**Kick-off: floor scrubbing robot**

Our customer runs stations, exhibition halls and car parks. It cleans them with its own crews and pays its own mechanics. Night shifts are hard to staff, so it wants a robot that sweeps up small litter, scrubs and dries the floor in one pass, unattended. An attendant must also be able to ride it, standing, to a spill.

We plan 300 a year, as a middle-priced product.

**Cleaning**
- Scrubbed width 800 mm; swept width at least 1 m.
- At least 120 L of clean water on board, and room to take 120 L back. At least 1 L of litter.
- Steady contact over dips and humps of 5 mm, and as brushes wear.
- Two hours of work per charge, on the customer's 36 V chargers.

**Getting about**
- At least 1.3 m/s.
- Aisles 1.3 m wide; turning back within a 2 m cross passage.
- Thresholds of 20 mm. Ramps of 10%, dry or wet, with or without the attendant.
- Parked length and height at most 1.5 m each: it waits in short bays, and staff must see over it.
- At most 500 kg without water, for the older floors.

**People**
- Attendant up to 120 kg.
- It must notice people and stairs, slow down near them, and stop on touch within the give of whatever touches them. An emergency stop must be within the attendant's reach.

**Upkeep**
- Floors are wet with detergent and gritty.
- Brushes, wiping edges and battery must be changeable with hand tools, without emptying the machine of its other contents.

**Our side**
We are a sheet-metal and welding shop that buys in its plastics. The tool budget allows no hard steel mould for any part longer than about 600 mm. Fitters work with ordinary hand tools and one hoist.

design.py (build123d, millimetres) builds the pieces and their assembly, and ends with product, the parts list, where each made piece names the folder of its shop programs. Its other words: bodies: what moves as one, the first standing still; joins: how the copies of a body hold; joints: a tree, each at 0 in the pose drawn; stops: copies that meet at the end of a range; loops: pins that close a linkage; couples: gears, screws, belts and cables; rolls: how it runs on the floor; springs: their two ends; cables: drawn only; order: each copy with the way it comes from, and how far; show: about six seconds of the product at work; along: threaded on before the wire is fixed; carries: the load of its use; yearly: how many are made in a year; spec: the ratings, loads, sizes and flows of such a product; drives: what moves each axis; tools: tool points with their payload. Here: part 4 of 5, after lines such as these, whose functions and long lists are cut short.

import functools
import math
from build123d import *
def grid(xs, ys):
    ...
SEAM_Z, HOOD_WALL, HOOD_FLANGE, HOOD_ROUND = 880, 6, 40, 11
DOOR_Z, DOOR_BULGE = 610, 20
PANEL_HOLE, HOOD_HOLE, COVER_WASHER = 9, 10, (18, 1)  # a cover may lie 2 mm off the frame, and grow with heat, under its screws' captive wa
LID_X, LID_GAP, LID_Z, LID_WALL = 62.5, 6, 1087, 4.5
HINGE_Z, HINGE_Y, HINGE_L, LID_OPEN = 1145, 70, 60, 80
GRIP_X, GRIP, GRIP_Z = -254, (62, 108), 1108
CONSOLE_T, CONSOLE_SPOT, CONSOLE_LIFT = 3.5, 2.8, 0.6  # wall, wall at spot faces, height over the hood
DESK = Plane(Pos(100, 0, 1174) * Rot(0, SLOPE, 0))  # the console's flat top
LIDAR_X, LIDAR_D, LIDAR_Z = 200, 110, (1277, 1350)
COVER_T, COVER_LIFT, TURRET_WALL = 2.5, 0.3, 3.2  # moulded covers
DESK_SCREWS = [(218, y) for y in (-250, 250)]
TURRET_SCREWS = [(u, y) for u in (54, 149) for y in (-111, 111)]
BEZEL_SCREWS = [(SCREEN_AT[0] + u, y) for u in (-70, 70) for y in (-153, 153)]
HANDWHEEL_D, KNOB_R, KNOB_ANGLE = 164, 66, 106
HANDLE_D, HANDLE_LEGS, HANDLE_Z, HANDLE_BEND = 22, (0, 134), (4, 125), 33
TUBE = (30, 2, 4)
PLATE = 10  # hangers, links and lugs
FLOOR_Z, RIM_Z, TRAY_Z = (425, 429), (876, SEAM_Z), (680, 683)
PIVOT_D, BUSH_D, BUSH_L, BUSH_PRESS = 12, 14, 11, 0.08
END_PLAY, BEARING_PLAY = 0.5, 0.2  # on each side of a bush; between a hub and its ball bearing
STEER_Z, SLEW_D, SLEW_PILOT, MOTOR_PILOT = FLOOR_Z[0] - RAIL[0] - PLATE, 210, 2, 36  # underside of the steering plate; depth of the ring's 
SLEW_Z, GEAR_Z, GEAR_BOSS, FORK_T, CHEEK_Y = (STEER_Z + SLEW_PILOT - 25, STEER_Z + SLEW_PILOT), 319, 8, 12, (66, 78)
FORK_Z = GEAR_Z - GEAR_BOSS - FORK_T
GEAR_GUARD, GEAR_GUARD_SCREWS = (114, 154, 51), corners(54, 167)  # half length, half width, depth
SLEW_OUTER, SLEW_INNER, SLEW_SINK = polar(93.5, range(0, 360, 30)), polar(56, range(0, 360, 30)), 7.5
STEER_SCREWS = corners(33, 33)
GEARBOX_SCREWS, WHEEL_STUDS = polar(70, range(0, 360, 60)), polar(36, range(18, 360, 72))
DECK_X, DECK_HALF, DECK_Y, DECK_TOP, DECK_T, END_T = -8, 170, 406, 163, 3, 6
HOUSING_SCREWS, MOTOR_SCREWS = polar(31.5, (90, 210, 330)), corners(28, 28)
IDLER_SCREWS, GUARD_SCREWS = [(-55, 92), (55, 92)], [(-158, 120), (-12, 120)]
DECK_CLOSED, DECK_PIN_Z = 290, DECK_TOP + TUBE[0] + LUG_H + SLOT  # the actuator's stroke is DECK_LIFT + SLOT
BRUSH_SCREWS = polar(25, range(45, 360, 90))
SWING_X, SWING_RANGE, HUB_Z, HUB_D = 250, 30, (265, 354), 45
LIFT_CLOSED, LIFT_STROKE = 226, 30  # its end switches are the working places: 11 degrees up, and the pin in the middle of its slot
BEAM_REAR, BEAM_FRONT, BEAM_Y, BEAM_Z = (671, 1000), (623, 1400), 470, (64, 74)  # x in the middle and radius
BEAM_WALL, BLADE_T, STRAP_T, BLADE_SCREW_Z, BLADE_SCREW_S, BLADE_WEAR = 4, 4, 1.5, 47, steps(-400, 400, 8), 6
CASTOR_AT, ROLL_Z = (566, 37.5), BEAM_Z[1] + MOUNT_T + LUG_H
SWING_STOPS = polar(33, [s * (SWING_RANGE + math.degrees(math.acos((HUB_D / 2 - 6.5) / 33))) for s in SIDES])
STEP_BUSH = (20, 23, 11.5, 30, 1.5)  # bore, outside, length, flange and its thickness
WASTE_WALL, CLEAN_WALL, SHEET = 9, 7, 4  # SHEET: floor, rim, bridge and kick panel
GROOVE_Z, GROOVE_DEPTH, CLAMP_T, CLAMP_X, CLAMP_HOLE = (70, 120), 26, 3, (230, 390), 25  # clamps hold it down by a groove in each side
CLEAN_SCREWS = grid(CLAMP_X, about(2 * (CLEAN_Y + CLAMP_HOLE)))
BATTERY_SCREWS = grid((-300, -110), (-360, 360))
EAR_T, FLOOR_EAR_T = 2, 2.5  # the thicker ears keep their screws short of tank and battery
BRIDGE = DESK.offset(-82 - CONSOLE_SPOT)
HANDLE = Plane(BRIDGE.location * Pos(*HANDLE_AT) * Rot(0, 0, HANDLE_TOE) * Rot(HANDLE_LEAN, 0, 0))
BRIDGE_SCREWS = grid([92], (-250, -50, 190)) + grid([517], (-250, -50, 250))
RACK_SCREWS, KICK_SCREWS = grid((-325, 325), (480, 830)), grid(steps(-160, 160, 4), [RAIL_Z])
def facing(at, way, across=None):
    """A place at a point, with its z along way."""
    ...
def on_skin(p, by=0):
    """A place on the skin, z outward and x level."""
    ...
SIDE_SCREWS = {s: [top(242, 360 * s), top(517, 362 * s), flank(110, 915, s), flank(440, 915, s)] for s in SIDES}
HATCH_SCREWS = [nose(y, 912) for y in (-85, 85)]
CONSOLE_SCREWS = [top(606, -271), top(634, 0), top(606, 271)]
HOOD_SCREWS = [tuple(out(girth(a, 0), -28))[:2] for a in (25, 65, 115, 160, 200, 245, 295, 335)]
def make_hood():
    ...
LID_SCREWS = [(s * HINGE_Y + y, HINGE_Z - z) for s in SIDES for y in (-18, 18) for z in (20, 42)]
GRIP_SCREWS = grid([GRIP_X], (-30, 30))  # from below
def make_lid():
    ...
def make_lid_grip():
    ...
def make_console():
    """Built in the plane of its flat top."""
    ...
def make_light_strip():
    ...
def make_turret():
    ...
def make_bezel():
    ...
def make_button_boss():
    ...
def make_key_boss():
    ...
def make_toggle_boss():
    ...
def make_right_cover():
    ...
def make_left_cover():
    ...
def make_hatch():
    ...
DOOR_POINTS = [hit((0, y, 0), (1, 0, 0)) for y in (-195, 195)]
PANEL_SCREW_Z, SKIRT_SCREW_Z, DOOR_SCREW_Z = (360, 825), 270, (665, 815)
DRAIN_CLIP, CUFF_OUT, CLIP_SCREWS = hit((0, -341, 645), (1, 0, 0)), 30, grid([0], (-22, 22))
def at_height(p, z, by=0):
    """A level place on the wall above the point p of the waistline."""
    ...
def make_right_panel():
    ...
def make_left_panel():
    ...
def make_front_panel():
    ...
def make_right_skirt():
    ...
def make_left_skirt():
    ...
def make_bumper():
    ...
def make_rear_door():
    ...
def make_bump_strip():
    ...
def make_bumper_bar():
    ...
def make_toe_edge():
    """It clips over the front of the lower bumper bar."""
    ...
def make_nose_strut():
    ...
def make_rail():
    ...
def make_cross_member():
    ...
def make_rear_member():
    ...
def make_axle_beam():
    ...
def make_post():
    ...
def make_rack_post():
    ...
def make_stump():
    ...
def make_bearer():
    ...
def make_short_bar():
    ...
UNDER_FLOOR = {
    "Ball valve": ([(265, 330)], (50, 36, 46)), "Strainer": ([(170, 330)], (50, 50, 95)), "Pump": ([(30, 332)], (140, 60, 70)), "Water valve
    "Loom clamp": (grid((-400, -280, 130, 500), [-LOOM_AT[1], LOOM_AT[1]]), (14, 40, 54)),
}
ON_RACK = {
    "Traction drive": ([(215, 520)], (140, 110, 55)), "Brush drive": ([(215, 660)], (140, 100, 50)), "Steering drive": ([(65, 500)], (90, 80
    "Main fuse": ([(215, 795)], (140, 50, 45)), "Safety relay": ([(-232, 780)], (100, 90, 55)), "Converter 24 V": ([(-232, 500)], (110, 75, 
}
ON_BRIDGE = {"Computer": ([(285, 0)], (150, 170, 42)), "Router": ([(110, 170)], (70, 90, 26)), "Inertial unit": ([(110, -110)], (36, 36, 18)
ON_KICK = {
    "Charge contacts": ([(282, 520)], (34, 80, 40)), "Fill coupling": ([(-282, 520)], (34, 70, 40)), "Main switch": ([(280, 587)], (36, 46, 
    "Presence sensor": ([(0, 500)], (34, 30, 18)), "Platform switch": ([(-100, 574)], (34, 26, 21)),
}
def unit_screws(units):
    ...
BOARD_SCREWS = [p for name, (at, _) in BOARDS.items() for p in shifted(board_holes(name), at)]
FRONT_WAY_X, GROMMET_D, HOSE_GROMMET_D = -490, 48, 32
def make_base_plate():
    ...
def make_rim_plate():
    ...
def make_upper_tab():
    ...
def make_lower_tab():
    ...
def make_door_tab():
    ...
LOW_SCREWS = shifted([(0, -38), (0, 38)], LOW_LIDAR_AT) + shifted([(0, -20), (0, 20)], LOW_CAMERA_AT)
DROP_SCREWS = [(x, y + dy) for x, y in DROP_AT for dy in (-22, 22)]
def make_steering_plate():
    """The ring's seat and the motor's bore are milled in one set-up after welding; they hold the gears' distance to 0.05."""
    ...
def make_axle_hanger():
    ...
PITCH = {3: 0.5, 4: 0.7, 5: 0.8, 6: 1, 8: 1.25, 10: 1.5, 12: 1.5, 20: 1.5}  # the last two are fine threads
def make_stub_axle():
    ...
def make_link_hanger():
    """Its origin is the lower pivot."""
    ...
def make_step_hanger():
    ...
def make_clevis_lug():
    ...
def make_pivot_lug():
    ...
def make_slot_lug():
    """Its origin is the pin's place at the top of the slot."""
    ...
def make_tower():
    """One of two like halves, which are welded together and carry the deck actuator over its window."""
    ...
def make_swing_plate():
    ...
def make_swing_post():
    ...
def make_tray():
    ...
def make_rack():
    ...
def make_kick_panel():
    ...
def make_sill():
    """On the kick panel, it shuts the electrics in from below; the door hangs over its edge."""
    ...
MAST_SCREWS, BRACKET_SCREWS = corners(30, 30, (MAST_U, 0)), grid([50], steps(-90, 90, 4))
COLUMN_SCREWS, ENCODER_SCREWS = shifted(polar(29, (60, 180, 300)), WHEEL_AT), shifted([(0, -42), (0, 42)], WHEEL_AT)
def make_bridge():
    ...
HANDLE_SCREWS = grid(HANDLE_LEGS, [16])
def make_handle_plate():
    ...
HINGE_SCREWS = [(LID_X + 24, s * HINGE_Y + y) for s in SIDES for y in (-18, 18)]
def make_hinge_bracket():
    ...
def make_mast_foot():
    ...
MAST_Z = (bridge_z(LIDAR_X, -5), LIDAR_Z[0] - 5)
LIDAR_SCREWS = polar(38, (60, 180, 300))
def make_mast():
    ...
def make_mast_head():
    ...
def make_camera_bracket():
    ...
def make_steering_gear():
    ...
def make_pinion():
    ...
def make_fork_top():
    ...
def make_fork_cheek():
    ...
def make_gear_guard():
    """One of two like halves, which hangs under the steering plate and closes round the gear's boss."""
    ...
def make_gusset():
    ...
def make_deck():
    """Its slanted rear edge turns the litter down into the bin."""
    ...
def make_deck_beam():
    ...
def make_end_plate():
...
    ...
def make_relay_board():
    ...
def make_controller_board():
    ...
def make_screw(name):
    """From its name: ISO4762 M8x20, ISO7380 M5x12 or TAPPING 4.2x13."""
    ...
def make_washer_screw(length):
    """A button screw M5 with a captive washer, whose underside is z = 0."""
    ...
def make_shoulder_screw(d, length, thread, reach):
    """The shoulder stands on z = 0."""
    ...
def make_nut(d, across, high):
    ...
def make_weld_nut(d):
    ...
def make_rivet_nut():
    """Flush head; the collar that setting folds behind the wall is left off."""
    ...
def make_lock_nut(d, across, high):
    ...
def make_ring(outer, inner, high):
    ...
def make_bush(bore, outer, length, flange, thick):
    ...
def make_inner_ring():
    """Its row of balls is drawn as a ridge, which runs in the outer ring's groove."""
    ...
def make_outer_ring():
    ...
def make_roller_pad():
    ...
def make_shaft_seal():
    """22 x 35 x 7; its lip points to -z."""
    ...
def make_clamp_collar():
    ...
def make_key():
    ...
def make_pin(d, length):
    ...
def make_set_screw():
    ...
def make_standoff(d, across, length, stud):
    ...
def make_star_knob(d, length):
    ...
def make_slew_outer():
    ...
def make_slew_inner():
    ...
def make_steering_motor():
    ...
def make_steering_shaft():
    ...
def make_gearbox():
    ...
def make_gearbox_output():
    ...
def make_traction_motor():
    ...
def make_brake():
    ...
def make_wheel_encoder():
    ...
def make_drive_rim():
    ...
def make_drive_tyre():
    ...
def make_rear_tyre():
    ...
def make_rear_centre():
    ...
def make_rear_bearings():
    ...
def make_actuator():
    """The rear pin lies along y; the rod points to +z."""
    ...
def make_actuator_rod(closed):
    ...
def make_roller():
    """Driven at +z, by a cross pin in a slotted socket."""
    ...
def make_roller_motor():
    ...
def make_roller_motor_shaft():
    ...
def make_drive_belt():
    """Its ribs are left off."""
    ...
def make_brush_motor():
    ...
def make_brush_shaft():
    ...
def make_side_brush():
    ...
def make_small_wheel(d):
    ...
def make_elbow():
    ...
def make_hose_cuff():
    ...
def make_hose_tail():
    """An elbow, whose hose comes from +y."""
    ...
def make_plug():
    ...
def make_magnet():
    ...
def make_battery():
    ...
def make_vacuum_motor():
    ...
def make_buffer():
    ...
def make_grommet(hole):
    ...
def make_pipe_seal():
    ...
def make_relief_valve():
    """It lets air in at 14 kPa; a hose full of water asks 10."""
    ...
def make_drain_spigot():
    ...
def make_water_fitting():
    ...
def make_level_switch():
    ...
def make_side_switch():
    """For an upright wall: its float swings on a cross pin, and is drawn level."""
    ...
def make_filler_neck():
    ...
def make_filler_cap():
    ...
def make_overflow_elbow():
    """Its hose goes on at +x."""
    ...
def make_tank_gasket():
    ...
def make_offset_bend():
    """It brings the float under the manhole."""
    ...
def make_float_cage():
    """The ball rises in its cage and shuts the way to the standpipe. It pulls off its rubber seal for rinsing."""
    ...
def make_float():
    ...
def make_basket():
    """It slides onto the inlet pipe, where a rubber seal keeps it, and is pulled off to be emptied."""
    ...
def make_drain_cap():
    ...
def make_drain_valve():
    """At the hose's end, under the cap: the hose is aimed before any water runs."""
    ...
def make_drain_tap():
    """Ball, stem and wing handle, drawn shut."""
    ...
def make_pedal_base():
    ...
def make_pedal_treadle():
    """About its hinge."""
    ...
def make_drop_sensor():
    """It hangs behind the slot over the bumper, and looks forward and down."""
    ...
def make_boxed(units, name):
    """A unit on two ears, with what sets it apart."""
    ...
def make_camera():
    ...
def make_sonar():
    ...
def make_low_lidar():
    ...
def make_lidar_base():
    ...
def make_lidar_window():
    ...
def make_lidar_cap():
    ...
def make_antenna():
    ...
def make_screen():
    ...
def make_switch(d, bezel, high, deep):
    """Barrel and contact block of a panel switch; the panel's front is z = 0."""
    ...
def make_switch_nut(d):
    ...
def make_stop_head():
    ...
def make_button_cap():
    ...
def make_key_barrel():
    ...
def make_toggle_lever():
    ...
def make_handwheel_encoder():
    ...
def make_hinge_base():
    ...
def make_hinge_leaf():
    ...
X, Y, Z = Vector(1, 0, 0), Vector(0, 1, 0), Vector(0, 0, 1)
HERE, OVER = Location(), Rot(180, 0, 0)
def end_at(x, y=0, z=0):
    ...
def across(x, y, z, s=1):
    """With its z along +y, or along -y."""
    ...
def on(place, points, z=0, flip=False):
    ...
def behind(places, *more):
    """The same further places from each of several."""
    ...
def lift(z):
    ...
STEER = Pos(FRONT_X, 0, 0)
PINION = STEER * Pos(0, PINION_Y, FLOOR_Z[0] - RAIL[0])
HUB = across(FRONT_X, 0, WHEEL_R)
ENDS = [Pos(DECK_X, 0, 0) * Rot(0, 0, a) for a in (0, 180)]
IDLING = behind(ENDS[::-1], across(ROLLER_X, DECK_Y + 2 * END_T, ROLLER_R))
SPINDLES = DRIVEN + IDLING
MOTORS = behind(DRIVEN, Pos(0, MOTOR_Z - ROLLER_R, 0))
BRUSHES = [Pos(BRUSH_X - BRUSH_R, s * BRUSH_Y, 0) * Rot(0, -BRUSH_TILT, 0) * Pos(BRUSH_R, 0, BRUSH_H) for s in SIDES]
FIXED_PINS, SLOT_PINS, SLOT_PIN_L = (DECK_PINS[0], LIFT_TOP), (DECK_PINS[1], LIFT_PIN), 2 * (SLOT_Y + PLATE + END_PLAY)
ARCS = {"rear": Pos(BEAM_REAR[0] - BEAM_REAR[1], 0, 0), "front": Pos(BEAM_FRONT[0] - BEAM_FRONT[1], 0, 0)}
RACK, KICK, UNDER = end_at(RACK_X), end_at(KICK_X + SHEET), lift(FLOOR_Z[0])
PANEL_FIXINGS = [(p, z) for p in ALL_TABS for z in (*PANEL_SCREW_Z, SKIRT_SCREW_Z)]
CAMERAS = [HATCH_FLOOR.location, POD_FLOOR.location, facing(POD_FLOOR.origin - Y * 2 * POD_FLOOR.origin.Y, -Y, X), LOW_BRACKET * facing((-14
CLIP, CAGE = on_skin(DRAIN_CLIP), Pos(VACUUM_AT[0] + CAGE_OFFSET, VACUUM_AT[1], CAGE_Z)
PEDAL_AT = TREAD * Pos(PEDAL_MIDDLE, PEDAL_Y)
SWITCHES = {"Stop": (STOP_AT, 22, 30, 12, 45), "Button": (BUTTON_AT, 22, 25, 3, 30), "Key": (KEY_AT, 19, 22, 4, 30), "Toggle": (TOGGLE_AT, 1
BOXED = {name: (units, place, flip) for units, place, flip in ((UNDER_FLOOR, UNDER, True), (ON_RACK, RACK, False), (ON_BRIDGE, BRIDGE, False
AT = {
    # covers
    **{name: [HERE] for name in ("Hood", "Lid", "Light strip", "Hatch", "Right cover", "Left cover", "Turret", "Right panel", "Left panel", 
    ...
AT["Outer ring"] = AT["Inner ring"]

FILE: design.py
SCREWS = {
    "Cover screw": ("TAPPING 2.9x9.5", [on_skin(p, COVER_LIFT + COVER_T) for p in SIDE_SCREWS[1] + SIDE_SCREWS[-1] + HATCH_SCREWS] + [on_skin(p, CONSOLE_LIFT + CONSOLE_T) for p in CONSOLE_SCREWS]),
    "Turret screw": ("ISO7380 M4x10", on(DESK, TURRET_SCREWS, COVER_T)),
    "Clip screw": ("ISO7380 M4x12", on(CLIP, CLIP_SCREWS, 3)),
    "Grip screw": ("TAPPING 4.2x13", on(HERE, GRIP_SCREWS, GRIP_Z - LID_WALL, True)),
    "Lid screw": ("ISO7380 M5x16", on(end_at(LID_X - 1), LID_SCREWS)),
    "Bezel screw": ("TAPPING 2.9x9.5", on(DESK, BEZEL_SCREWS, -CONSOLE_SPOT, True)),
    "Console screw": ("ISO7380 M4x10", on(DESK, DESK_SCREWS)),
    "Hinge screw": ("ISO7380 M5x8", on(HERE, HINGE_SCREWS, HINGE_Z - 1)),
    "Ring screw": ("ISO4762 M8x25", on(STEER, SLEW_OUTER, SLEW_Z[0] + SLEW_SINK, True)),
    "Fork screw": ("ISO4762 M8x55", on(STEER, SLEW_INNER, FORK_Z, True)),
    "Steering motor screw": ("ISO4762 M6x16", on(PINION, STEER_SCREWS, 10)),
    "Gearbox screw": ("ISO4762 M8x20", on(HUB, GEARBOX_SCREWS, CHEEK_Y[1] + 10)),
    "Wheel screw": ("ISO4762 M10x20", on(HUB, WHEEL_STUDS, -40, True)),
    "Axle screw": ("ISO4762 M10x20", behind(AT["Axle washer"], lift(3))),
    "Swing stop": ("ISO4762 M8x10", on(Pos(SWING_X, 0, 0), SWING_STOPS, 363, True)),
    "Housing screw": ("ISO7380 M5x16", [p for s in SPINDLES for p in on(s, HOUSING_SCREWS, 8)]),
    "Idler screw": ("ISO4762 M6x12", [p for s in IDLING for p in on(s, IDLER_SCREWS)]),
    "Motor screw": ("ISO4762 M6x16", [p for m in MOTORS for p in on(m, MOTOR_SCREWS)]),
    "Guard screw": ("ISO7380 M5x8", [e * across(x, DECK_Y + END_T + 1.5, z) for e in ENDS for x, z in GUARD_SCREWS] + on(STEER, GEAR_GUARD_SCREWS, STEER_Z - 1.5, True)),
    "End screw": ("ISO7380 M5x12", behind(AT["End washer"][:-1], lift(1.5))),
    "Handwheel screw": ("ISO7380 M5x10", behind(AT["End washer"][-1:], lift(1.5))),
    "Brush motor screw": ("ISO4762 M5x12", [p for b in BRUSHES for p in on(b, BRUSH_SCREWS, -5, True)]),
    "Blade screw": ("ISO7380 M4x10", [ARCS[name] * Rot(0, 0, math.degrees(s / arc[1])) * facing((arc[1] + way * (BLADE_T + STRAP_T), 0, BLADE_SCREW_Z), X * way) for name, arc, way in (("rear", BEAM_REAR, 1), ("front", BEAM_FRONT, -1)) for s in BLADE_SCREW_S]),
    "Waste tank screw": ("ISO4762 M8x90", behind(AT["Tank washer"], lift(3))),
    "Clean tank screw": ("ISO4762 M8x16", on(HERE, CLEAN_SCREWS, FLOOR_Z[1] + CLAMP_T)),
    "Battery screw": ("ISO4762 M8x16", on(HERE, BATTERY_SCREWS, FLOOR_Z[1] + 4)),
    "Vacuum screw": ("ISO4762 M6x10", behind(AT["Vacuum buffer"], lift(19))),
    "Rack screw": ("ISO4762 M6x12", on(RACK, RACK_SCREWS, TUBE[1])),
    "Kick screw": ("ISO7380 M4x8", on(KICK, KICK_SCREWS)),
    "Bridge screw": ("ISO4762 M6x16", on(HERE, BRIDGE_SCREWS, SEAM_Z + SHEET)),
    "Mast screw": ("ISO4762 M4x10", on(BRIDGE, MAST_SCREWS + BRACKET_SCREWS, 5)),
    "Lidar screw": ("ISO4762 M5x12", on(Pos(LIDAR_X, 0, 0), LIDAR_SCREWS, MAST_Z[1], True)),

    "Column screw": ("ISO4762 M4x12", on(BRIDGE, COLUMN_SCREWS, 8)),
    "Handle screw": ("ISO4762 M8x25", [HANDLE.location * across(x, PLATE, z) for x, z in HANDLE_SCREWS]),
    "Sensor screw": ("ISO4762 M5x10", on(HERE, LOW_SCREWS[:2], STEER_Z - 3, True) + on(HERE, LOW_SCREWS[2:], STEER_Z - 2, True) + on(HERE, DROP_SCREWS, STEER_Z - 3, True)),
    "Pedal screw": ("ISO4762 M4x6", on(PEDAL_AT, PEDAL_SCREWS, EAR_T)),
    "Camera screw": ("ISO7380 M3x6", [p for c, t in zip(CAMERAS, (2.5, 2.5, 2.5, 2)) for p in on(c, [(-22, 0), (22, 0)], -t, True)]),
    "Floor unit screw": ("ISO4762 M4x6", on(UNDER, unit_screws(UNDER_FLOOR), -FLOOR_EAR_T, True)),
    "Rack unit screw": ("ISO4762 M4x8", on(RACK, unit_screws(ON_RACK), EAR_T)),
    "Bridge unit screw": ("ISO4762 M4x6", on(BRIDGE, unit_screws(ON_BRIDGE), EAR_T) + on(BRIDGE, ENCODER_SCREWS, -SHEET - EAR_T, True)),
    "Dock screw": ("ISO4762 M4x6", on(KICK, unit_screws(ON_KICK), EAR_T)),
    "Board screw": ("ISO7380 M3x6", on(RACK, BOARD_SCREWS, 11.6)),
}
WASHER_SCREWS = {
    "Hood screw": (20, on(HERE, HOOD_SCREWS, RIM_Z[0], True)),
    "Panel screw": (16, [at_height(p, z) for p, z in PANEL_FIXINGS]),
    "Door screw": (35, [at_height(p, z, DOOR_BULGE) for p in DOOR_POINTS for z in DOOR_SCREW_Z]),
}
AT.update({name: places for name, (_, places) in (SCREWS | WASHER_SCREWS).items()})


def placed(name, piece):
    return [place * piece for place in AT[name]]


def screws(name):
    return placed(name, make_screw(SCREWS[name][0]) if name in SCREWS else make_washer_screw(WASHER_SCREWS[name][0]))


def boxed(name):
    return placed(name, make_boxed(BOXED[name][0], name))


if __name__ == "__main__":
    assembly = Compound(children=[
        *placed("Hood", make_hood()),  # Hood
        *placed("Lid", make_lid()),  # Lid
        *placed("Light strip", make_light_strip()),  # Light strip
        *placed("Hatch", make_hatch()),  # Hatch
        *placed("Right cover", make_right_cover()),  # Right cover
        *placed("Left cover", make_left_cover()),  # Left cover
        *placed("Turret", make_turret()),  # Turret
        *placed("Right panel", make_right_panel()),  # Right panel
        *placed("Left panel", make_left_panel()),  # Left panel
        *placed("Front panel", make_front_panel()),  # Front panel
        *placed("Right skirt", make_right_skirt()),  # Right skirt
        *placed("Left skirt", make_left_skirt()),  # Left skirt
        *placed("Bumper", make_bumper()),  # Bumper
        *placed("Rear door", make_rear_door()),  # Rear door
        *placed("Bump strip", make_bump_strip()),  # Bump strip
        *placed("Toe edge", make_toe_edge()),  # Toe edge
        *placed("Console", make_console()),  # Console
        *placed("Bezel", make_bezel()),  # Bezel
        *placed("Button boss", make_button_boss()),  # Button boss
        *placed("Key boss", make_key_boss()),  # Key boss
        *placed("Toggle boss", make_toggle_boss()),  # Toggle boss
        *placed("Screen", make_screen()),  # Screen
        *placed("Lid grip", make_lid_grip()),  # Lid grip
        *placed("Hinge base", make_hinge_base()),  # Hinge base
        *placed("Hinge leaf", make_hinge_leaf()),  # Hinge leaf
        *placed("Rivet nut", make_rivet_nut()),  # Rivet nut
        *placed("Cover pad", make_ring(20, 5.3, 3)),  # Cover pad
        *placed("Door pad", make_ring(20, 5.3, DOOR_BULGE + 3)),  # Door pad
        *placed("Console pad", make_ring(10, 3.2, 0.8)),  # Console pad
        *placed("Base plate", make_base_plate()),  # Base plate
        *placed("Rim plate", make_rim_plate()),  # Rim plate
        *placed("Tray", make_tray()),  # Tray
        *placed("Weld nut M6", make_weld_nut(6)),  # Weld nut M6
        *placed("Weld nut M8", make_weld_nut(8)),  # Weld nut M8
        *placed("Rail", make_rail()),  # Rail
        *placed("Nose strut", make_nose_strut()),  # Nose strut
        *placed("Bumper bar", make_bumper_bar()),  # Bumper bar
        *placed("Cross member", make_cross_member()),  # Cross member
        *placed("Rear member", make_rear_member()),  # Rear member
        *placed("Axle beam", make_axle_beam()),  # Axle beam
        *placed("Axle hanger", make_axle_hanger()),  # Axle hanger
        *placed("Stub axle", make_stub_axle()),  # Stub axle
        *placed("Post", make_post()),  # Post
        *placed("Rack post", make_rack_post()),  # Rack post
        *placed("Stump", make_stump()),  # Stump
        *placed("Bearer", make_bearer()),  # Bearer
        *placed("Short bar", make_short_bar()),  # Short bar
        *placed("Upper tab", make_upper_tab()),  # Upper tab
        *placed("Lower tab", make_lower_tab()),  # Lower tab
        *placed("Door tab", make_door_tab()),  # Door tab
        *placed("Steering plate", make_steering_plate()),  # Steering plate
        *placed("Link hanger", make_link_hanger()),  # Link hanger
        *placed("Step hanger", make_step_hanger()),  # Step hanger
        *placed("Tower", make_tower()),  # Tower
        *placed("Swing plate", make_swing_plate()),  # Swing plate
        *placed("Swing post", make_swing_post()),  # Swing post
        *placed("Clevis lug", make_clevis_lug()),  # Clevis lug
        *placed("Slot lug", make_slot_lug()),  # Slot lug
        *placed("Pivot lug", make_pivot_lug()),  # Pivot lug
        *placed("Rack", make_rack()),  # Rack
        *placed("Rack nut", make_nut(6, 10, 5.2)),  # Rack nut
        *placed("Kick panel", make_kick_panel()),  # Kick panel
        *placed("Sill", make_sill()),  # Sill
        *placed("Bridge", make_bridge()),  # Bridge
        *placed("Hinge bracket", make_hinge_bracket()),  # Hinge bracket
        *placed("Handle plate", make_handle_plate()),  # Handle plate
        *placed("Mast foot", make_mast_foot()),  # Mast foot
        *placed("Mast", make_mast()),  # Mast
        *placed("Mast head", make_mast_head()),  # Mast head
        *placed("Camera bracket", make_camera_bracket()),  # Camera bracket
        *placed("Slewing ring outer", make_slew_outer()),  # Slewing ring outer
        *placed("Slewing ring inner", make_slew_inner()),  # Slewing ring inner
        *placed("Steering gear", make_steering_gear()),  # Steering gear
        *placed("Steering motor", make_steering_motor()),  # Steering motor
        *placed("Steering shaft", make_steering_shaft()),  # Steering shaft
        *placed("Pinion", make_pinion()),  # Pinion
        *placed("Pinion set screw", make_set_screw()),  # Pinion set screw
        *placed("Gear guard", make_gear_guard()),  # Gear guard
        *placed("Fork top", make_fork_top()),  # Fork top
        *placed("Fork cheek", make_fork_cheek()),  # Fork cheek
        *placed("Gusset", make_gusset()),  # Gusset
        *placed("Gearbox", make_gearbox()),  # Gearbox
        *placed("Gearbox output", make_gearbox_output()),  # Gearbox output
        *placed("Drive rim", make_drive_rim()),  # Drive rim
        *placed("Drive tyre", make_drive_tyre()),  # Drive tyre
        *placed("Traction motor", make_traction_motor()),  # Traction motor
        *placed("Brake", make_brake()),  # Brake
        *placed("Wheel encoder", make_wheel_encoder()),  # Wheel encoder
        *placed("Rear centre", make_rear_centre()),  # Rear centre
        *placed("Rear tyre", make_rear_tyre()),  # Rear tyre
        *placed("Rear bearings", make_rear_bearings()),  # Rear bearings
        *placed("Axle washer", make_ring(40, 10.5, 3)),  # Axle washer
        *placed("Deck", make_deck()),  # Deck
        *placed("Deck beam", make_deck_beam()),  # Deck beam
        *placed("End plate", make_end_plate()),  # End plate
        *placed("Idler plate", make_idler_plate()),  # Idler plate
        *placed("Belt guard", make_belt_guard()),  # Belt guard
        *placed("Bearing housing", make_bearing_housing()),  # Bearing housing
        *placed("Spindle", make_spindle()),  # Spindle
        *placed("Idler sleeve", make_idler_sleeve()),  # Idler sleeve
        *placed("Ring spacer", make_ring_spacer()),  # Ring spacer
        *placed("Shaft seal", make_shaft_seal()),  # Shaft seal
        *placed("Roller pad", make_roller_pad()),  # Roller pad
        *placed("Roller pulley", make_roller_pulley()),  # Roller pulley
        *placed("Drive belt", make_drive_belt()),  # Drive belt
        *placed("Inner ring", make_inner_ring()),  # Inner ring
        *placed("Key", make_key()),  # Key
        *placed("Drive pin", make_pin(6, 40)),  # Drive pin
        *placed("Roller", make_roller()),  # Roller
        *placed("Roller motor", make_roller_motor()),  # Roller motor
        *placed("Roller motor shaft", make_roller_motor_shaft()),  # Roller motor shaft
        *placed("Motor pulley", make_motor_pulley()),  # Motor pulley
        *placed("End washer", make_ring(20, 5.3, 1.5)),  # End washer
        *placed("Deck cheek", make_deck_cheek()),  # Deck cheek
        *placed("Link", make_link()),  # Link
        *placed("Link tie", make_link_tie()),  # Link tie
        *placed("Pivot bush", make_bush(PIVOT_D, BUSH_D, BUSH_L, 20, 1)),  # Pivot bush
        *placed("Step bush", make_bush(*STEP_BUSH)),  # Step bush
        *placed("Step boss", make_step_boss()),  # Step boss
        *placed("Step axle", make_step_axle()),  # Step axle
        *placed("Pivot screw", make_shoulder_screw(PIVOT_D, BUSH_L + 2 * END_PLAY, 10, 16)),  # Pivot screw
        *placed("Pivot nut", make_nut(10, 16, 5)),  # Pivot nut
        *placed("Actuator", make_actuator()),  # Actuator
        *placed("Actuator rod", make_actuator_rod(DECK_CLOSED)),  # Actuator rod
        *placed("Squeegee actuator", make_actuator()),  # Squeegee actuator
        *placed("Squeegee rod", make_actuator_rod(LIFT_CLOSED)),  # Squeegee rod
        *placed("Actuator pin", make_shoulder_screw(10, 40, 8, 13)),  # Actuator pin
        *placed("Slot pin", make_shoulder_screw(10, SLOT_PIN_L, 8, 13)),  # Slot pin
        *placed("Pin nut", make_lock_nut(8, 13, 9.2)),  # Pin nut
        *placed("Spring washer", make_ring(37, 21, 3)),  # Spring washer
        *placed("Deck spring", make_deck_spring()),  # Deck spring
        *placed("Clamp collar", make_clamp_collar()),  # Clamp collar
        *placed("Spray bar", make_spray_bar()),  # Spray bar
        *placed("Hose tail", make_hose_tail()),  # Hose tail
        *placed("Spray plug", make_plug()),  # Spray plug
        *placed("Brush arm", make_brush_arm()),  # Brush arm
        *placed("Brush plate", make_brush_plate()),  # Brush plate
        *placed("Brush motor", make_brush_motor()),  # Brush motor
        *placed("Brush shaft", make_brush_shaft()),  # Brush shaft
        *placed("Side brush", make_side_brush()),  # Side brush
        *placed("Bin hanger", make_bin_hanger()),  # Bin hanger
        *placed("Bin", make_bin()),  # Bin
        *placed("Bin knob", make_star_knob(8, 12)),  # Bin knob
        *placed("Swing hub", make_swing_hub()),  # Swing hub
        *placed("Swing bush", make_bush(30, 34, 26, 42, 2)),  # Swing bush
        *placed("Yoke", make_yoke()),  # Yoke
        *placed("Trailing arm", make_trailing_arm()),  # Trailing arm
        *placed("Arm bridge", make_arm_bridge()),  # Arm bridge
        *placed("Roll plate", make_roll_plate()),  # Roll plate
        *placed("Beam mount", make_beam_mount()),  # Beam mount
        *placed("Beam top", make_beam_top()),  # Beam top
        *placed("Beam knob", make_star_knob(8, 16)),  # Beam knob
        *placed("Rear wall", make_rear_wall()),  # Rear wall
        *placed("Rear blade", make_rear_blade()),  # Rear blade
        *placed("Rear strap", make_rear_strap()),  # Rear strap
        *placed("Front wall", make_front_wall()),  # Front wall
        *placed("Front blade", make_front_blade()),  # Front blade
        *placed("Front strap", make_front_strap()),  # Front strap
        *placed("Port", make_port()),  # Port
        *placed("Elbow", make_elbow()),  # Elbow
        *placed("Castor", make_small_wheel(2 * CASTOR_AT[1])),  # Castor
        *placed("End roller", make_small_wheel(100)),  # End roller
        *placed("Wheel pin", make_shoulder_screw(12, 25, 10, 16)),  # Wheel pin
        *placed("Platform", make_platform()),  # Platform
        *placed("Mat", make_mat()),  # Mat
        *placed("Pedal base", make_pedal_base()),  # Pedal base
        *placed("Pedal treadle", make_pedal_treadle()),  # Pedal treadle
        *placed("Magnet", make_magnet()),  # Magnet
        *placed("Magnet nut", make_nut(6, 10, 5.2)),  # Magnet nut
        *placed("Waste tank", make_waste_tank()),  # Waste tank
        *placed("Clean tank", make_clean_tank()),  # Clean tank
        *placed("Tank gasket", make_tank_gasket()),  # Tank gasket
        *placed("Tank cover", make_tank_cover()),  # Tank cover
        *placed("Relief valve", make_relief_valve()),  # Relief valve
        *placed("Tank washer", make_ring(60, 8.4, 3)),  # Tank washer
        *placed("Tank clamp", make_tank_clamp()),  # Tank clamp
        *placed("Pipe seal", make_pipe_seal()),  # Pipe seal
        *placed("Standpipe", make_standpipe()),  # Standpipe
        *placed("Offset bend", make_offset_bend()),  # Offset bend
        *placed("Inlet pipe", make_inlet_pipe()),  # Inlet pipe
        *placed("Hose cuff", make_hose_cuff()),  # Hose cuff
        *placed("Float cage", make_float_cage()),  # Float cage
        *placed("Float", make_float()),  # Float
        *placed("Basket", make_basket()),  # Basket
        *placed("Drain spigot", make_drain_spigot()),  # Drain spigot
        *placed("Water fitting", make_water_fitting()),  # Water fitting
        *placed("Filler neck", make_filler_neck()),  # Filler neck
        *placed("Filler cap", make_filler_cap()),  # Filler cap
        *placed("Overflow elbow", make_overflow_elbow()),  # Overflow elbow
        *placed("Level switch", make_level_switch()),  # Level switch
        *placed("Side switch", make_side_switch()),  # Side switch
        *placed("Vacuum motor", make_vacuum_motor()),  # Vacuum motor
        *placed("Vacuum buffer", make_buffer()),  # Vacuum buffer
        *placed("Cover nut", make_nut(4, 7, 3.2)),  # Cover nut
        *placed("Drain clip", make_drain_clip()),  # Drain clip
        *placed("Drain cap", make_drain_cap()),  # Drain cap
        *placed("Drain valve", make_drain_valve()),  # Drain valve
        *placed("Drain tap", make_drain_tap()),  # Drain tap
        *placed("Battery", make_battery()),  # Battery
        *placed("Grommet", make_grommet(GROMMET_D)),  # Grommet
        *placed("Hose grommet", make_grommet(HOSE_GROMMET_D)),  # Hose grommet
        *boxed("Ball valve"),  # Ball valve
        *boxed("Strainer"),  # Strainer
        *boxed("Pump"),  # Pump
        *boxed("Water valve"),  # Water valve
        *boxed("Loom clamp"),  # Loom clamp
        *boxed("Traction drive"),  # Traction drive
        *boxed("Brush drive"),  # Brush drive
        *boxed("Steering drive"),  # Steering drive
        *boxed("Contactor"),  # Contactor
        *boxed("Main fuse"),  # Main fuse
        *boxed("Safety relay"),  # Safety relay
        *boxed("Converter 24 V"),  # Converter 24 V
        *boxed("Converter 12 V"),  # Converter 12 V
        *boxed("Computer"),  # Computer
        *boxed("Router"),  # Router
        *boxed("Inertial unit"),  # Inertial unit
        *boxed("Charge contacts"),  # Charge contacts
        *boxed("Fill coupling"),  # Fill coupling
        *boxed("Main switch"),  # Main switch
        *boxed("Presence sensor"),  # Presence sensor
        *boxed("Platform switch"),  # Platform switch
        *placed("Relay board", make_relay_board()),  # Relay board
        *placed("Controller board", make_controller_board()),  # Controller board
        *placed("Board standoff", make_standoff(3, 5.5, 10, 5)),  # Board standoff
        *placed("Camera", make_camera()),  # Camera
        *placed("Sonar", make_sonar()),  # Sonar
        *placed("Sonar nut", make_switch_nut(18)),  # Sonar nut
        *placed("Low lidar", make_low_lidar()),  # Low lidar
        *placed("Drop sensor", make_drop_sensor()),  # Drop sensor
        *placed("Lidar base", make_lidar_base()),  # Lidar base
        *placed("Lidar window", make_lidar_window()),  # Lidar window
        *placed("Lidar cap", make_lidar_cap()),  # Lidar cap
        *placed("Antenna", make_antenna()),  # Antenna
        *placed("Stop switch", make_switch(*SWITCHES["Stop"][1:])),  # Stop switch
        *placed("Stop head", make_stop_head()),  # Stop head
        *placed("Stop nut", make_switch_nut(SWITCHES["Stop"][1])),  # Stop nut
        *placed("Button switch", make_switch(*SWITCHES["Button"][1:])),  # Button switch
        *placed("Button head", make_button_cap()),  # Button head
        *placed("Button nut", make_switch_nut(SWITCHES["Button"][1])),  # Button nut
        *placed("Key switch", make_switch(*SWITCHES["Key"][1:])),  # Key switch
        *placed("Key head", make_key_barrel()),  # Key head
        *placed("Key nut", make_switch_nut(SWITCHES["Key"][1])),  # Key nut
        *placed("Toggle switch", make_switch(*SWITCHES["Toggle"][1:])),  # Toggle switch
        *placed("Toggle head", make_toggle_lever()),  # Toggle head
        *placed("Toggle nut", make_switch_nut(SWITCHES["Toggle"][1])),  # Toggle nut
        *placed("Console standoff", make_standoff(4, 8, 82, 6)),  # Console standoff
        *placed("Column", make_column()),  # Column
        *placed("Handwheel shaft", make_handwheel_shaft()),  # Handwheel shaft
        *placed("Friction ring", make_friction_ring()),  # Friction ring
        *placed("Handwheel", make_handwheel()),  # Handwheel
        *placed("Knob", make_knob()),  # Knob
        *placed("Handwheel encoder", make_handwheel_encoder()),  # Handwheel encoder
        *placed("Encoder hub", make_ring(16, 10.04, 16)),  # Encoder hub
        *placed("Grab handle", make_grab_handle()),  # Grab handle
        *placed("Handle sleeve", make_ring(HANDLE_D + 9, HANDLE_D - 0.6, 19)),  # Handle sleeve
        *placed("Outer ring", make_outer_ring()),  # Outer ring
        *screws("Hood screw"),  # Hood screw
        *screws("Cover screw"),  # Cover screw
        *screws("Turret screw"),  # Turret screw
        *screws("Clip screw"),  # Clip screw
        *screws("Grip screw"),  # Grip screw
        *screws("Lid screw"),  # Lid screw
        *screws("Bezel screw"),  # Bezel screw
        *screws("Console screw"),  # Console screw
        *screws("Panel screw"),  # Panel screw
        *screws("Door screw"),  # Door screw
        *screws("Hinge screw"),  # Hinge screw
        *screws("Ring screw"),  # Ring screw
        *screws("Fork screw"),  # Fork screw
        *screws("Steering motor screw"),  # Steering motor screw
        *screws("Gearbox screw"),  # Gearbox screw
        *screws("Wheel screw"),  # Wheel screw
        *screws("Axle screw"),  # Axle screw
        *screws("Swing stop"),  # Swing stop
        *screws("Housing screw"),  # Housing screw
        *screws("Idler screw"),  # Idler screw
        *screws("Motor screw"),  # Motor screw
        *screws("Guard screw"),  # Guard screw
        *screws("End screw"),  # End screw
        *screws("Handwheel screw"),  # Handwheel screw
        *screws("Brush motor screw"),  # Brush motor screw
        *screws("Blade screw"),  # Blade screw
        *screws("Waste tank screw"),  # Waste tank screw
        *screws("Clean tank screw"),  # Clean tank screw
        *screws("Battery screw"),  # Battery screw
        *screws("Vacuum screw"),  # Vacuum screw
        *screws("Rack screw"),  # Rack screw
        *screws("Kick screw"),  # Kick screw
        *screws("Bridge screw"),  # Bridge screw
        *screws("Mast screw"),  # Mast screw
        *screws("Lidar screw"),  # Lidar screw
        *screws("Column screw"),  # Column screw
        *screws("Handle screw"),  # Handle screw
        *screws("Sensor screw"),  # Sensor screw
        *screws("Pedal screw"),  # Pedal screw
        *screws("Camera screw"),  # Camera screw
        *screws("Floor unit screw"),  # Floor unit screw
        *screws("Rack unit screw"),  # Rack unit screw
        *screws("Bridge unit screw"),  # Bridge unit screw
        *screws("Dock screw"),  # Dock screw
        *screws("Board screw"),  # Board screw
    ])


# ======== Pieces, by material and finish

STEEL, STAINLESS, ALUMINIUM = "mild steel S235", "stainless steel 304", "aluminium 6061-T6"
WHITE, GREY, DARK, FRAME_PAINT = "#f4f4f4 plastic", "#b4b6b8 plastic", "#3a3c3e plastic", "#2c2e30 paint"
MADE = [
    ("HDPE", WHITE, "Hood, Lid"),
    ("HDPE", DARK, "Waste tank, Clean tank"),
    ("ABS", WHITE, "Console, Right panel, Left panel, Front panel, Right cover, Left cover, Hatch, Turret"),
    ("ABS", GREY, "Rear door"),
    ("ABS", DARK, "Right skirt, Left skirt, Bumper"),
    ("PA12", "#f4f4f4 paint", "Bezel, Button boss, Key boss, Toggle boss"),
    ("PA12", GREY, "Lid grip"),
    ("PA12", "#1c1c1c plastic", "Drain clip"),
    (STEEL, FRAME_PAINT, "Base plate, Rim plate, Rail, Cross member, Rear member, Axle beam, Axle hanger, Stub axle, Post, Rack post, Stump, Bearer, Short bar"),
    (STEEL, FRAME_PAINT, "Upper tab, Lower tab, Door tab, Steering plate, Link hanger, Step hanger, Tower, Swing plate, Swing post, Nose strut, Bumper bar, Tank clamp"),
    (STEEL, FRAME_PAINT, "Bridge, Handle plate, Hinge bracket, Mast foot, Mast, Mast head, Camera bracket, Fork top, Fork cheek, Gusset, Gear guard, Link, Link tie"),
    (STEEL, "#b4b6b8 paint", "Kick panel, Sill, Platform, Step boss"),
    ("steel C45", "blackened steel", "Steering gear, Pinion"),
    ("aluminium 5052-H32", "aluminium", "Tray, Rack, Tank cover"),
    (STAINLESS, "stainless steel", "Clevis lug, Slot lug, Pivot lug, Deck, Deck beam, End plate, Idler plate, Belt guard, Deck cheek, Spray bar, Brush arm, Brush plate, Bin hanger, Bin"),
    (STAINLESS, "stainless steel", "Swing hub, Yoke, Trailing arm, Arm bridge, Roll plate, Beam mount, Beam top, Rear wall, Front wall, Rear strap, Front strap, Port, Grab handle, Deck spring"),
    ("stainless steel 303", "stainless steel", "Spindle, Idler sleeve, Ring spacer, Handwheel shaft, Step axle"),
    (ALUMINIUM, "aluminium", "Bearing housing, Roller pulley, Motor pulley, Column, Handwheel, Knob"),
    ("rubber NR", "black rubber", "Rear blade, Front blade, Mat"),
    ("PVC", GREY, "Standpipe, Inlet pipe"),
    ("felt", GREY, "Friction ring"),
    ("FR4", "green plastic", "Relay board, Controller board"),
]


def thread(d, start, end, at=((0, 0),), male=False, pitch=None):
    return [{"male": male, "d": d, "pitch": pitch or PITCH[d], "from": [x, y, start], "to": [x, y, end]} for x, y in at]


def stud(d, start, end, pitch=None):
    return thread(d, start, end, male=True, pitch=pitch)


def unit(what, material, finish, **parts):
    """The pieces of one bought unit: grams, or grams and threads."""
    listed = {}
    for name, facts in parts.items():
        grams, threads = facts if isinstance(facts, tuple) else (facts, None)
        listed[name.replace("_", " ")] = {"bought": what, "material": material, "finish": finish, "grams": grams, **({"threads": threads} if threads else {})}
    return listed


BLACK, RUBBER, ZINC = "#1c1c1c plastic", "black rubber", "zinc steel"
BOUGHT = {
    **{name: {"bought": size, "material": STAINLESS, "finish": "stainless steel"} for name, (size, _) in SCREWS.items()},
    **{name: {"bought": SCREWS[name][0], "finish": "blackened steel"} for name in ("Cover screw", "Turret screw", "Console screw", "Handwheel screw")},
    **{
        name: {"bought": f"button screw M5x{length} with captive washer 18", "material": STAINLESS, "finish": "stainless steel", "grams": 3 + length // 6, "threads": stud(5, 0, COVER_WASHER[1] - length)}
        for name, (length, _) in WASHER_SCREWS.items()
    },
    "Pinion set screw": {"bought": "ISO4026 M5x8"}, "Drive pin": {"bought": "ISO2338 6x40"}, "Cover nut": {"bought": "ISO4032 M4"},
    "Rack nut": {"bought": "ISO4032 M6"}, "Magnet nut": {"bought": "ISO4032 M6"},
    **{name: {"bought": size, "material": STAINLESS, "finish": "stainless steel"} for name, size in (("Pin nut", "ISO7040 M8"), ("Pivot nut", "ISO4035 M10"), ("Spring washer", "ISO7089 M20"))},
    **unit("stainless ball bearing 6003-2RS C3, sealed on both sides", "stainless steel 420", "stainless steel", Inner_ring=13, Outer_ring=26),
    **unit("self-adhesive disc 20 x 6 of closed-cell EPDM foam", "foam", RUBBER, Roller_pad=0.3),
    **unit("shaft seal 22 x 35 x 7 with stainless spring", "rubber NBR", RUBBER, Shaft_seal=5),
    **unit("slit clamp collar 20 x 40 x 15 with screw M6, holds 6 kN", STAINLESS, "stainless steel", Clamp_collar=105),
    **unit("parallel key DIN 6885 A 5x5x14", STAINLESS, "stainless steel", Key=3),
    **unit("weld nut DIN 929 M6, unplated", STEEL, FRAME_PAINT, Weld_nut_M6=(3, thread(6, -0.8, 5))),
    **unit("weld nut DIN 929 M8, unplated", STEEL, FRAME_PAINT, Weld_nut_M8=(6, thread(8, -0.8, 6.5))),
    **unit("blind rivet nut M5 for plastics, flush head, wall 4 to 6", STEEL, ZINC, Rivet_nut=(1.5, thread(5, 6, 12))),
    **unit("large washer 10.5 x 40 x 3", STEEL, ZINC, Axle_washer=27),
    **unit("large washer 8.4 x 60 x 3", STAINLESS, "stainless steel", Tank_washer=65),
    **unit("large washer 5.3 x 20 x 1.5", STAINLESS, "stainless steel", End_washer=3),
    **unit("shoulder screw ISO 7379 12 x 12 M10", STAINLESS, "stainless steel", Pivot_screw=(35, stud(10, 0, -16))),
    **unit("shoulder screw ISO 7379 12 x 25 M10", STAINLESS, "stainless steel", Wheel_pin=(46, stud(10, 0, -16))),
    **unit("shoulder screw ISO 7379 10 x 40 M8", STAINLESS, "stainless steel", Actuator_pin=(42, stud(8, 0, -13))),
    **unit("shoulder screw ISO 7379 10 x 45 M8", STAINLESS, "stainless steel", Slot_pin=(45, stud(8, 0, -13))),
    **unit("flanged plain bush 12 x 14 x 11", "acetal (POM)", DARK, Pivot_bush=1),
    **unit("flanged bronze bush 20 x 23 x 11.5", "phosphor bronze", "bronze", Step_bush=14),
    **unit("flanged plain bush 30 x 34 x 26", "acetal (POM)", DARK, Swing_bush=9),
    **unit("star knob 40 with stainless stud M8x12", "PA6", BLACK, Bin_knob=(28, stud(8, 0, -12))),
    **unit("star knob 40 with stainless stud M8x16", "PA6", BLACK, Beam_knob=(30, stud(8, 0, -16))),
    **unit("hexagon standoff M3x10, male and female", "brass C360", "brass", Board_standoff=(2, stud(3, 0, -5) + thread(3, 10, 3))),
    **unit("hexagon standoff M4x82, male and female", STEEL, ZINC, Console_standoff=(35, stud(4, 0, -6) + thread(4, 82, 73))),
    **unit("self-adhesive rubber washer 20 x 5.3 x 3", "rubber EPDM", RUBBER, Cover_pad=1),
    **unit("self-adhesive rubber spacer 20 x 5.3 x 23", "rubber EPDM", RUBBER, Door_pad=8),
    **unit("self-adhesive rubber washer 10 x 3.2 x 0.8", "rubber EPDM", RUBBER, Console_pad=0.06),
    **unit("cable grommet 48, for 4 mm plate", "rubber EPDM", RUBBER, Grommet=6),
    **unit("cable grommet 32, for 4 mm plate", "rubber EPDM", RUBBER, Hose_grommet=4),
    **unit("rubber sleeve 22 x 30 x 19", "rubber EPDM", GREY, Handle_sleeve=8),
    **unit("rubber buffer 20 x 15 M6, stud and thread", "rubber NR", RUBBER, Vacuum_buffer=(14, stud(6, 0, -10) + thread(6, 15, 7))),
    **unit("pot magnet 25 with stud M6, 60 N", STEEL, ZINC, Magnet=(90, stud(6, 0, -10))),
    **unit("torque hinge 60 wide, 5 N m, stop at 80 deg", STAINLESS, "stainless steel", Hinge_base=38, Hinge_leaf=32),
    # running gear
    **unit("crossed roller slewing bearing 90 x 210 x 25, sealed", "bearing steel 100Cr6", "steel", Slewing_ring_outer=2900, Slewing_ring_inner=(2000, thread(8, 0, 25, SLEW_INNER))),
    **unit("planetary gear motor 36 V 200 W, 28:1, with absolute encoder", ALUMINIUM, "#2c2e30 paint", Steering_motor=3600, Steering_shaft=200),
    **unit(
        "wheel drive: planetary gearbox 26:1, brushless motor 36 V 1100 W, spring brake 24 V 8 N m, encoder", "cast iron", "#2c2e30 paint",
        Gearbox=6500, Gearbox_output=(1600, thread(10, -30, -16, WHEEL_STUDS)), Traction_motor=6200, Brake=1500, Wheel_encoder=120,
    ),
    **unit("drive wheel 250 x 80, polyurethane on steel", STEEL, ZINC, Drive_rim=5000),
    **unit("drive wheel 250 x 80, polyurethane on steel", "TPU", DARK, Drive_tyre=1350),
    **unit("wheel 250 x 60, polyurethane on iron, two sealed bearings 6205", "cast iron", "#2c2e30 paint", Rear_centre=5600, Rear_bearings=330),  # both bearings and their spacer as one piece
    **unit("wheel 250 x 60, polyurethane on iron, two sealed bearings 6205", "TPU", DARK, Rear_tyre=690),
    **unit("wheel 75 x 25, polyurethane, plain bore 12", "TPU", GREY, Castor=120),
    **unit("buffer wheel 100 x 25, polyurethane, plain bore 12", "TPU", BLACK, End_roller=210),
    # cleaning gear
    **unit("linear actuator 24 V 60 W, 1500 N, 12 mm/s, stroke 100, self-locking, with end switches and potentiometer", ALUMINIUM, "aluminium", Actuator=1150, Actuator_rod=320),
    **unit("linear actuator 24 V 60 W, 1500 N, 12 mm/s, stroke 30, self-locking, with end switches and potentiometer", ALUMINIUM, "aluminium", Squeegee_actuator=1100, Squeegee_rod=250),
    **unit("roller brush 150 x 800, nylon bristles on a PP core", "PA6", DARK, Roller=3400),  # its rows of tufts are drawn as straight, solid ribs
    **unit("permanent-magnet motor 36 V 550 W, 2550 rpm", STEEL, "#2c2e30 paint", Roller_motor=(6800, thread(6, -6, -20, MOTOR_SCREWS)), Roller_motor_shaft=(150, thread(5, 30.5, 19))),
    **unit("ribbed belt 6 PJ 508", "rubber EPDM", RUBBER, Drive_belt=28),
    **unit("planetary gear motor 36 V 60 W, 110 rpm", STEEL, "#2c2e30 paint", Brush_motor=(2100, thread(5, 0, 10, BRUSH_SCREWS)), Brush_shaft=(120, thread(5, -40, -28))),
    **unit("side brush 360, polypropylene bristles", "PP", BLACK, Side_brush=700),
    **unit("three-stage bypass vacuum motor 36 V 560 W", ALUMINIUM, "aluminium", Vacuum_motor=3100),
    **unit("hose elbow 38", "rubber EPDM", RUBBER, Elbow=55),
    **unit("hose cuff, bore 38", "rubber EPDM", RUBBER, Hose_cuff=25),
    **unit("weld-on hose elbow 9", STAINLESS, "stainless steel", Hose_tail=14),
    **unit("tube plug 9", "rubber EPDM", RUBBER, Spray_plug=1),
    **unit("tank grommet for pipe 40", "rubber EPDM", RUBBER, Pipe_seal=13),
    **unit("spin-weld hose spigot 28", "HDPE", DARK, Drain_spigot=12),
    **unit("spin-weld push-in fitting for tube 12", "HDPE", DARK, Water_fitting=7),
    **unit("vacuum relief valve 14 kPa, plain body 40", "PVC", GREY, Relief_valve=40),
    **unit("float shut-off with lint screen, for pipe 40", "PVC", GREY, Float_cage=80, Float=6),
    **unit("offset bend for pipe 40, with socket", "PVC", GREY, Offset_bend=110),
    **unit("spin-weld filler neck 80 with screw cap", "HDPE", DARK, Filler_neck=(85, stud(80, 72, 90, 4))),
    **unit("screw cap 80, vented", "HDPE", DARK, Filler_cap=(55, thread(80, 74, 90, pitch=4))),
    **unit("spin-weld elbow for hose 19", "HDPE", DARK, Overflow_elbow=14),
    **unit("ball valve, bore 22, with hose tails 28", "PP", BLACK, Drain_valve=70, Drain_tap=15),
    **unit("press-on edge gasket of closed-cell EPDM foam, joined to a ring", "foam", RUBBER, Tank_gasket=90),
    **unit("debris basket 120 x 120 for pipe 40", "PVC", GREY, Basket=140),
    **unit("drain hose cuff with cap", "rubber EPDM", RUBBER, Drain_cap=65),
    **unit("upright float switch 24 V, M20x1.5 with sealing ring", "PP", BLACK, Level_switch=(25, stud(20, 0, -12))),
    **unit("side-entry float switch 24 V with hinged float, M20x1.5 with sealing ring", "PP", BLACK, Side_switch=(25, stud(20, 0, -12))),
    **unit("ball valve, push-in ports 12", "PP", BLACK, Ball_valve=90),
    **unit("water strainer, 50 mesh, push-in ports 12", "PP", BLACK, Strainer=150),
    **unit("diaphragm pump 24 V 30 W, 4 l/min at full speed, push-in ports 12", "PP", BLACK, Pump=750),
    **unit("solenoid valve 24 V 6 W, push-in ports 12", "PA6", BLACK, Water_valve=140),
    # electrics
    **unit("battery LiFePO4 36 V 200 Ah with management board, protection, 200 A fuse and thermistors", STEEL, "#2c2e30 paint", Battery=70000),
    **unit("traction drive 36 V 100 A, CAN, with brake output", ALUMINIUM, "aluminium", Traction_drive=1200),
    **unit("five-channel motor drive 36 V 100 A, CAN", ALUMINIUM, "aluminium", Brush_drive=1000),

    **unit("servo drive 36 V 20 A, CAN", ALUMINIUM, "aluminium", Steering_drive=400),
    **unit("contactor 200 A, coil 24 V", "PA6", BLACK, Contactor=430),
    **unit("covered fuse box with plus and minus bars: 175 A main, 60 A charge with blocking diode, 100, 100 and 25 A for drives, two of 15 A", "PA6", BLACK, Main_fuse=520),
    **unit("battery isolator 250 A, lockable", "PA6", "#c0281e plastic", Main_switch=160),
    **unit("two-channel safety relay 24 V with monitored reset, edge input and two contacts of 10 A", "PA6", "yellow plastic", Safety_relay=220),
    **{name: {"bought": f"DC converter 36 V to {rating}, with remote-on input", "material": ALUMINIUM, "finish": "aluminium", "grams": 450} for name, rating in (("Converter 24 V", "24 V 15 A"), ("Converter 12 V", "12 V 15 A"))},
    **unit("fanless navigation computer 12 V 45 W", ALUMINIUM, "aluminium", Computer=1500),
    **unit("mobile and wireless router 12 V 5 W", ALUMINIUM, "aluminium", Router=200),
    **unit("inertial unit, USB 5 V", ALUMINIUM, "aluminium", Inertial_unit=40),
    **unit("antenna with stud M4", "ABS", DARK, Antenna=(25, stud(4, 0, -SHEET))),
    **unit("dock contacts, two poles 60 A", "PA6", BLACK, Charge_contacts=220),
    **unit("dock water coupling with solenoid valve 24 V 6 W", "PP", BLACK, Fill_coupling=160),
    **unit("time-of-flight drop sensor 12 V, range 2 m", "ABS", BLACK, Drop_sensor=45),
    **unit("inductive proximity switch 12 V, range 8 mm", "ABS", BLACK, Platform_switch=30),
    **unit("sprung accelerator pedal 5 V, with Hall sensor and hold-to-run switch", "PA6-GF30", BLACK, Pedal_base=190, Pedal_treadle=110),
    **unit("infrared presence sensor 12 V", "ABS", BLACK, Presence_sensor=20),
    **unit("clamp for nine cables, with rubber insert", "PA6", BLACK, Loom_clamp=25),
    **unit("depth camera, USB 5 V 2 W", ALUMINIUM, BLACK, Camera=(35, thread(3, 0, 6, grid((-22, 22), [0])))),
    **unit("ultrasonic sensor 12 V, M18x1", "ABS", DARK, Sonar=(15, stud(18, 0, -24, 1))),
    **unit("panel nut M18x1", "PA6", DARK, Sonar_nut=(1, thread(18, 0, -3, pitch=1))),
    **unit("2D lidar 12 V 3 W", "ABS", BLACK, Low_lidar=190),
    **unit("3D lidar 12 V 12 W", ALUMINIUM, "aluminium", Lidar_base=(450, thread(5, 0, 10, LIDAR_SCREWS))),
    **unit("3D lidar 12 V 12 W", "PC", BLACK, Lidar_window=300),
    **unit("3D lidar 12 V 12 W", ALUMINIUM, "#e4e6e8 paint", Lidar_cap=120),
    **unit("touch screen 13.3 inch, 12 V 12 W", "glass", "#4a4a4a plastic", Screen=950),
    **unit("self-adhesive LED strip in silicone, 24 V 5 W", "silicone", "#dcdee0 plastic", Light_strip=20),
    **unit("self-adhesive hollow safety edge 30 x 50, 40 mm of travel, two wires at each end", "rubber EPDM", RUBBER, Bump_strip=560),
    **unit("hollow safety edge 30 x 60 for a bar of 8, 40 mm of travel, with end resistor", "rubber EPDM", RUBBER, Toe_edge=560),
    **unit("absolute hollow-shaft encoder 12 V, bore 10", ALUMINIUM, BLACK, Handwheel_encoder=70, Encoder_hub=12),
}
for switch, what, colour, head in (
    ("Stop", "emergency stop 22, two break contacts", "#e0181e plastic", 18), ("Button", "push button 22", GREY, 0.6),
    ("Key", "key switch 19", "chrome", 0.5), ("Toggle", "toggle switch 12: forward, neutral and reverse", "chrome", 0.5),
):
    barrel = SWITCHES[switch][1]
    BOUGHT |= unit(what, "PA6", "chrome", **{f"{switch} switch": (2 * barrel, stud(barrel, 0, -16, 1))})
    BOUGHT |= unit(what, "PA6", colour, **{f"{switch} head": head})
    BOUGHT |= unit(f"panel nut M{barrel}x1", "brass C360", "chrome", **{f"{switch} nut": (3, thread(barrel, 0, -3, pitch=1))})

PIECES = {name: {"folder": name.lower().replace(" ", "_"), "material": material, "finish": finish} for material, finish, names in MADE for name in names.split(", ")} | BOUGHT
PIECES["Grab handle"]["threads"] = [{"male": False, "d": 8, "pitch": PITCH[8], "from": [x, HANDLE_D / 2, z], "to": [x, -HANDLE_D / 2, z]} for x, z in HANDLE_SCREWS]
PIECES["Knob"]["threads"] = stud(8, -2.5, KNOB[0][1])
PIECES["Handwheel"]["threads"] = thread(8, 44, 44 - KNOB_THREAD, [(KNOB_R, 0)])


# ======== What moves as one, and what holds it together


def copies(text):
    """From a list such as "Rail, Link-1+2, Housing screw-1..3": all, two and three copies."""
    found = []
    for item in text.split(", "):
        name, _, numbers = item.partition("-")
        first, _, last = numbers.partition("..")
        picked = range(int(first), int(last) + 1) if last else numbers.split("+") if numbers else range(1, len(AT[name]) + 1)
        found += [f"{name}-{n}" for n in picked]
    return found


def place_of(copy):
    name, _, number = copy.partition("-")
    return AT[name][int(number) - 1]


def axis_of(copy, way=Z):
    return (place_of(copy) * Pos(way)).position - place_of(copy).position


def xyz(v):
    return [round(c, 5) for c in v]


def run_of(name, n, size):
    """The copies that belong to the n-th of several like units."""
    return f"{name}-{size * (n - 1) + 1}..{size * n}"


HANDS = ((1, "right"), (2, "left"))
BODIES = {
    "frame": "Base plate",
    "fork": "Slewing ring inner, Steering gear, Fork top, Fork cheek, Gusset, Fork screw, Gearbox, Gearbox screw, Traction motor, Brake, Wheel encoder",
    "pinion": "Steering shaft, Pinion, Pinion set screw",
    "drive wheel": "Gearbox output, Drive rim, Drive tyre, Wheel screw",
    "lower links": "Link-1+2, Link tie-1, Pivot bush-1+2+5+6",
    "upper links": "Link-3+4, Link tie-2, Pivot bush-3+4+7+8",
    "deck": "Deck, Deck beam, End plate, Idler plate, Idler screw, Belt guard, Guard screw-1..4, Bearing housing, Housing screw, Outer ring-1..8, Drive belt, Roller motor, Motor screw, Deck cheek, "
    "Slot lug-1+2, Spring washer, Shaft seal, Pivot lug-1+2, Pivot screw-5..10, Pivot nut-5..10, Spray bar, Hose tail, Spray plug, Bin hanger, Bin, Bin knob",
    "deck actuator": "Actuator", "deck ram": "Actuator rod, Clamp collar, Deck spring", "deck pin": "Slot pin-1, Pin nut-3",
    "yoke": "Swing hub, Swing bush, Yoke, Clevis lug-3+4, Pivot lug-3+4, Pivot screw-11+12, Pivot nut-11+12, Actuator pin-2, Pin nut-2",
    "squeegee": "Trailing arm, Arm bridge, Roll plate, Slot lug-3+4, Pivot bush-11..14, Wheel pin-1+2, Pivot nut-15+16",
    "beam": "Beam mount, Pivot lug-5+6, Pivot screw-13+14, Pivot nut-13+14+17+18, Beam top, Beam knob, Rear wall, Front wall, Rear blade, Front blade, "
    "Rear strap, Front strap, Blade screw, Port, Elbow, Wheel pin-3+4",
    "squeegee actuator": "Squeegee actuator", "squeegee ram": "Squeegee rod", "squeegee pin": "Slot pin-2, Pin nut-4",
    "lid": "Lid, Lid grip, Grip screw, Rivet nut-9..16, Lid screw, Hinge leaf",
    "platform": "Platform, Mat, Step boss, Step bush, Pedal base, Pedal screw", "pedal": "Pedal treadle",
    "float": "Float", "drain tap": "Drain tap",
    "handwheel": "Handwheel, Knob, Handwheel shaft, Handwheel screw, Key-3, End washer-9, Inner ring-9+10, Encoder hub",
}
for n, hand in HANDS:
    BODIES |= {
        f"{hand} wheel": f"Rear centre-{n}, Rear tyre-{n}", f"{hand} castor": f"Castor-{n}", f"{hand} end roller": f"End roller-{3 - n}", f"{hand} tip wheel": f"Castor-{2 + n}",
        f"{hand} arm": f"Brush arm-{n}, Brush plate-{n}, Brush motor-{n}, {run_of('Brush motor screw', n, 4)}, Pivot bush-{8 + n}",
        f"{hand} brush": f"Brush shaft-{n}, Side brush-{n}, End washer-{6 + n}, End screw-{6 + n}",
    }
ROLLERS = ((1, "front"), (2, "rear"))
for n, which in ROLLERS:
    ends = f"{n}+{n + 2}"
    BODIES |= {
        f"{which} roller": f"Roller-{n}, Spindle-{ends}, Drive pin-{ends}, End washer-{ends}, End screw-{ends}, Ring spacer-{ends}, Roller pad-{ends}, Roller pulley-{n}, Key-{n}, Idler sleeve-{n}, {run_of('Inner ring', n, 2)}, {run_of('Inner ring', n + 2, 2)}",
        f"{which} rotor": f"Roller motor shaft-{n}, Motor pulley-{n}, End washer-{4 + n}, End screw-{4 + n}",
    }


def joined(how, *pairs):
    """Each pair of lists copy by copy; the shorter list goes round again."""
    joins = []
    for first, second in pairs:
        a, b = copies(first), copies(second)
        joins += [[a[k % len(a)], b[k % len(b)], how] for k in range(max(len(a), len(b)))]
    return joins
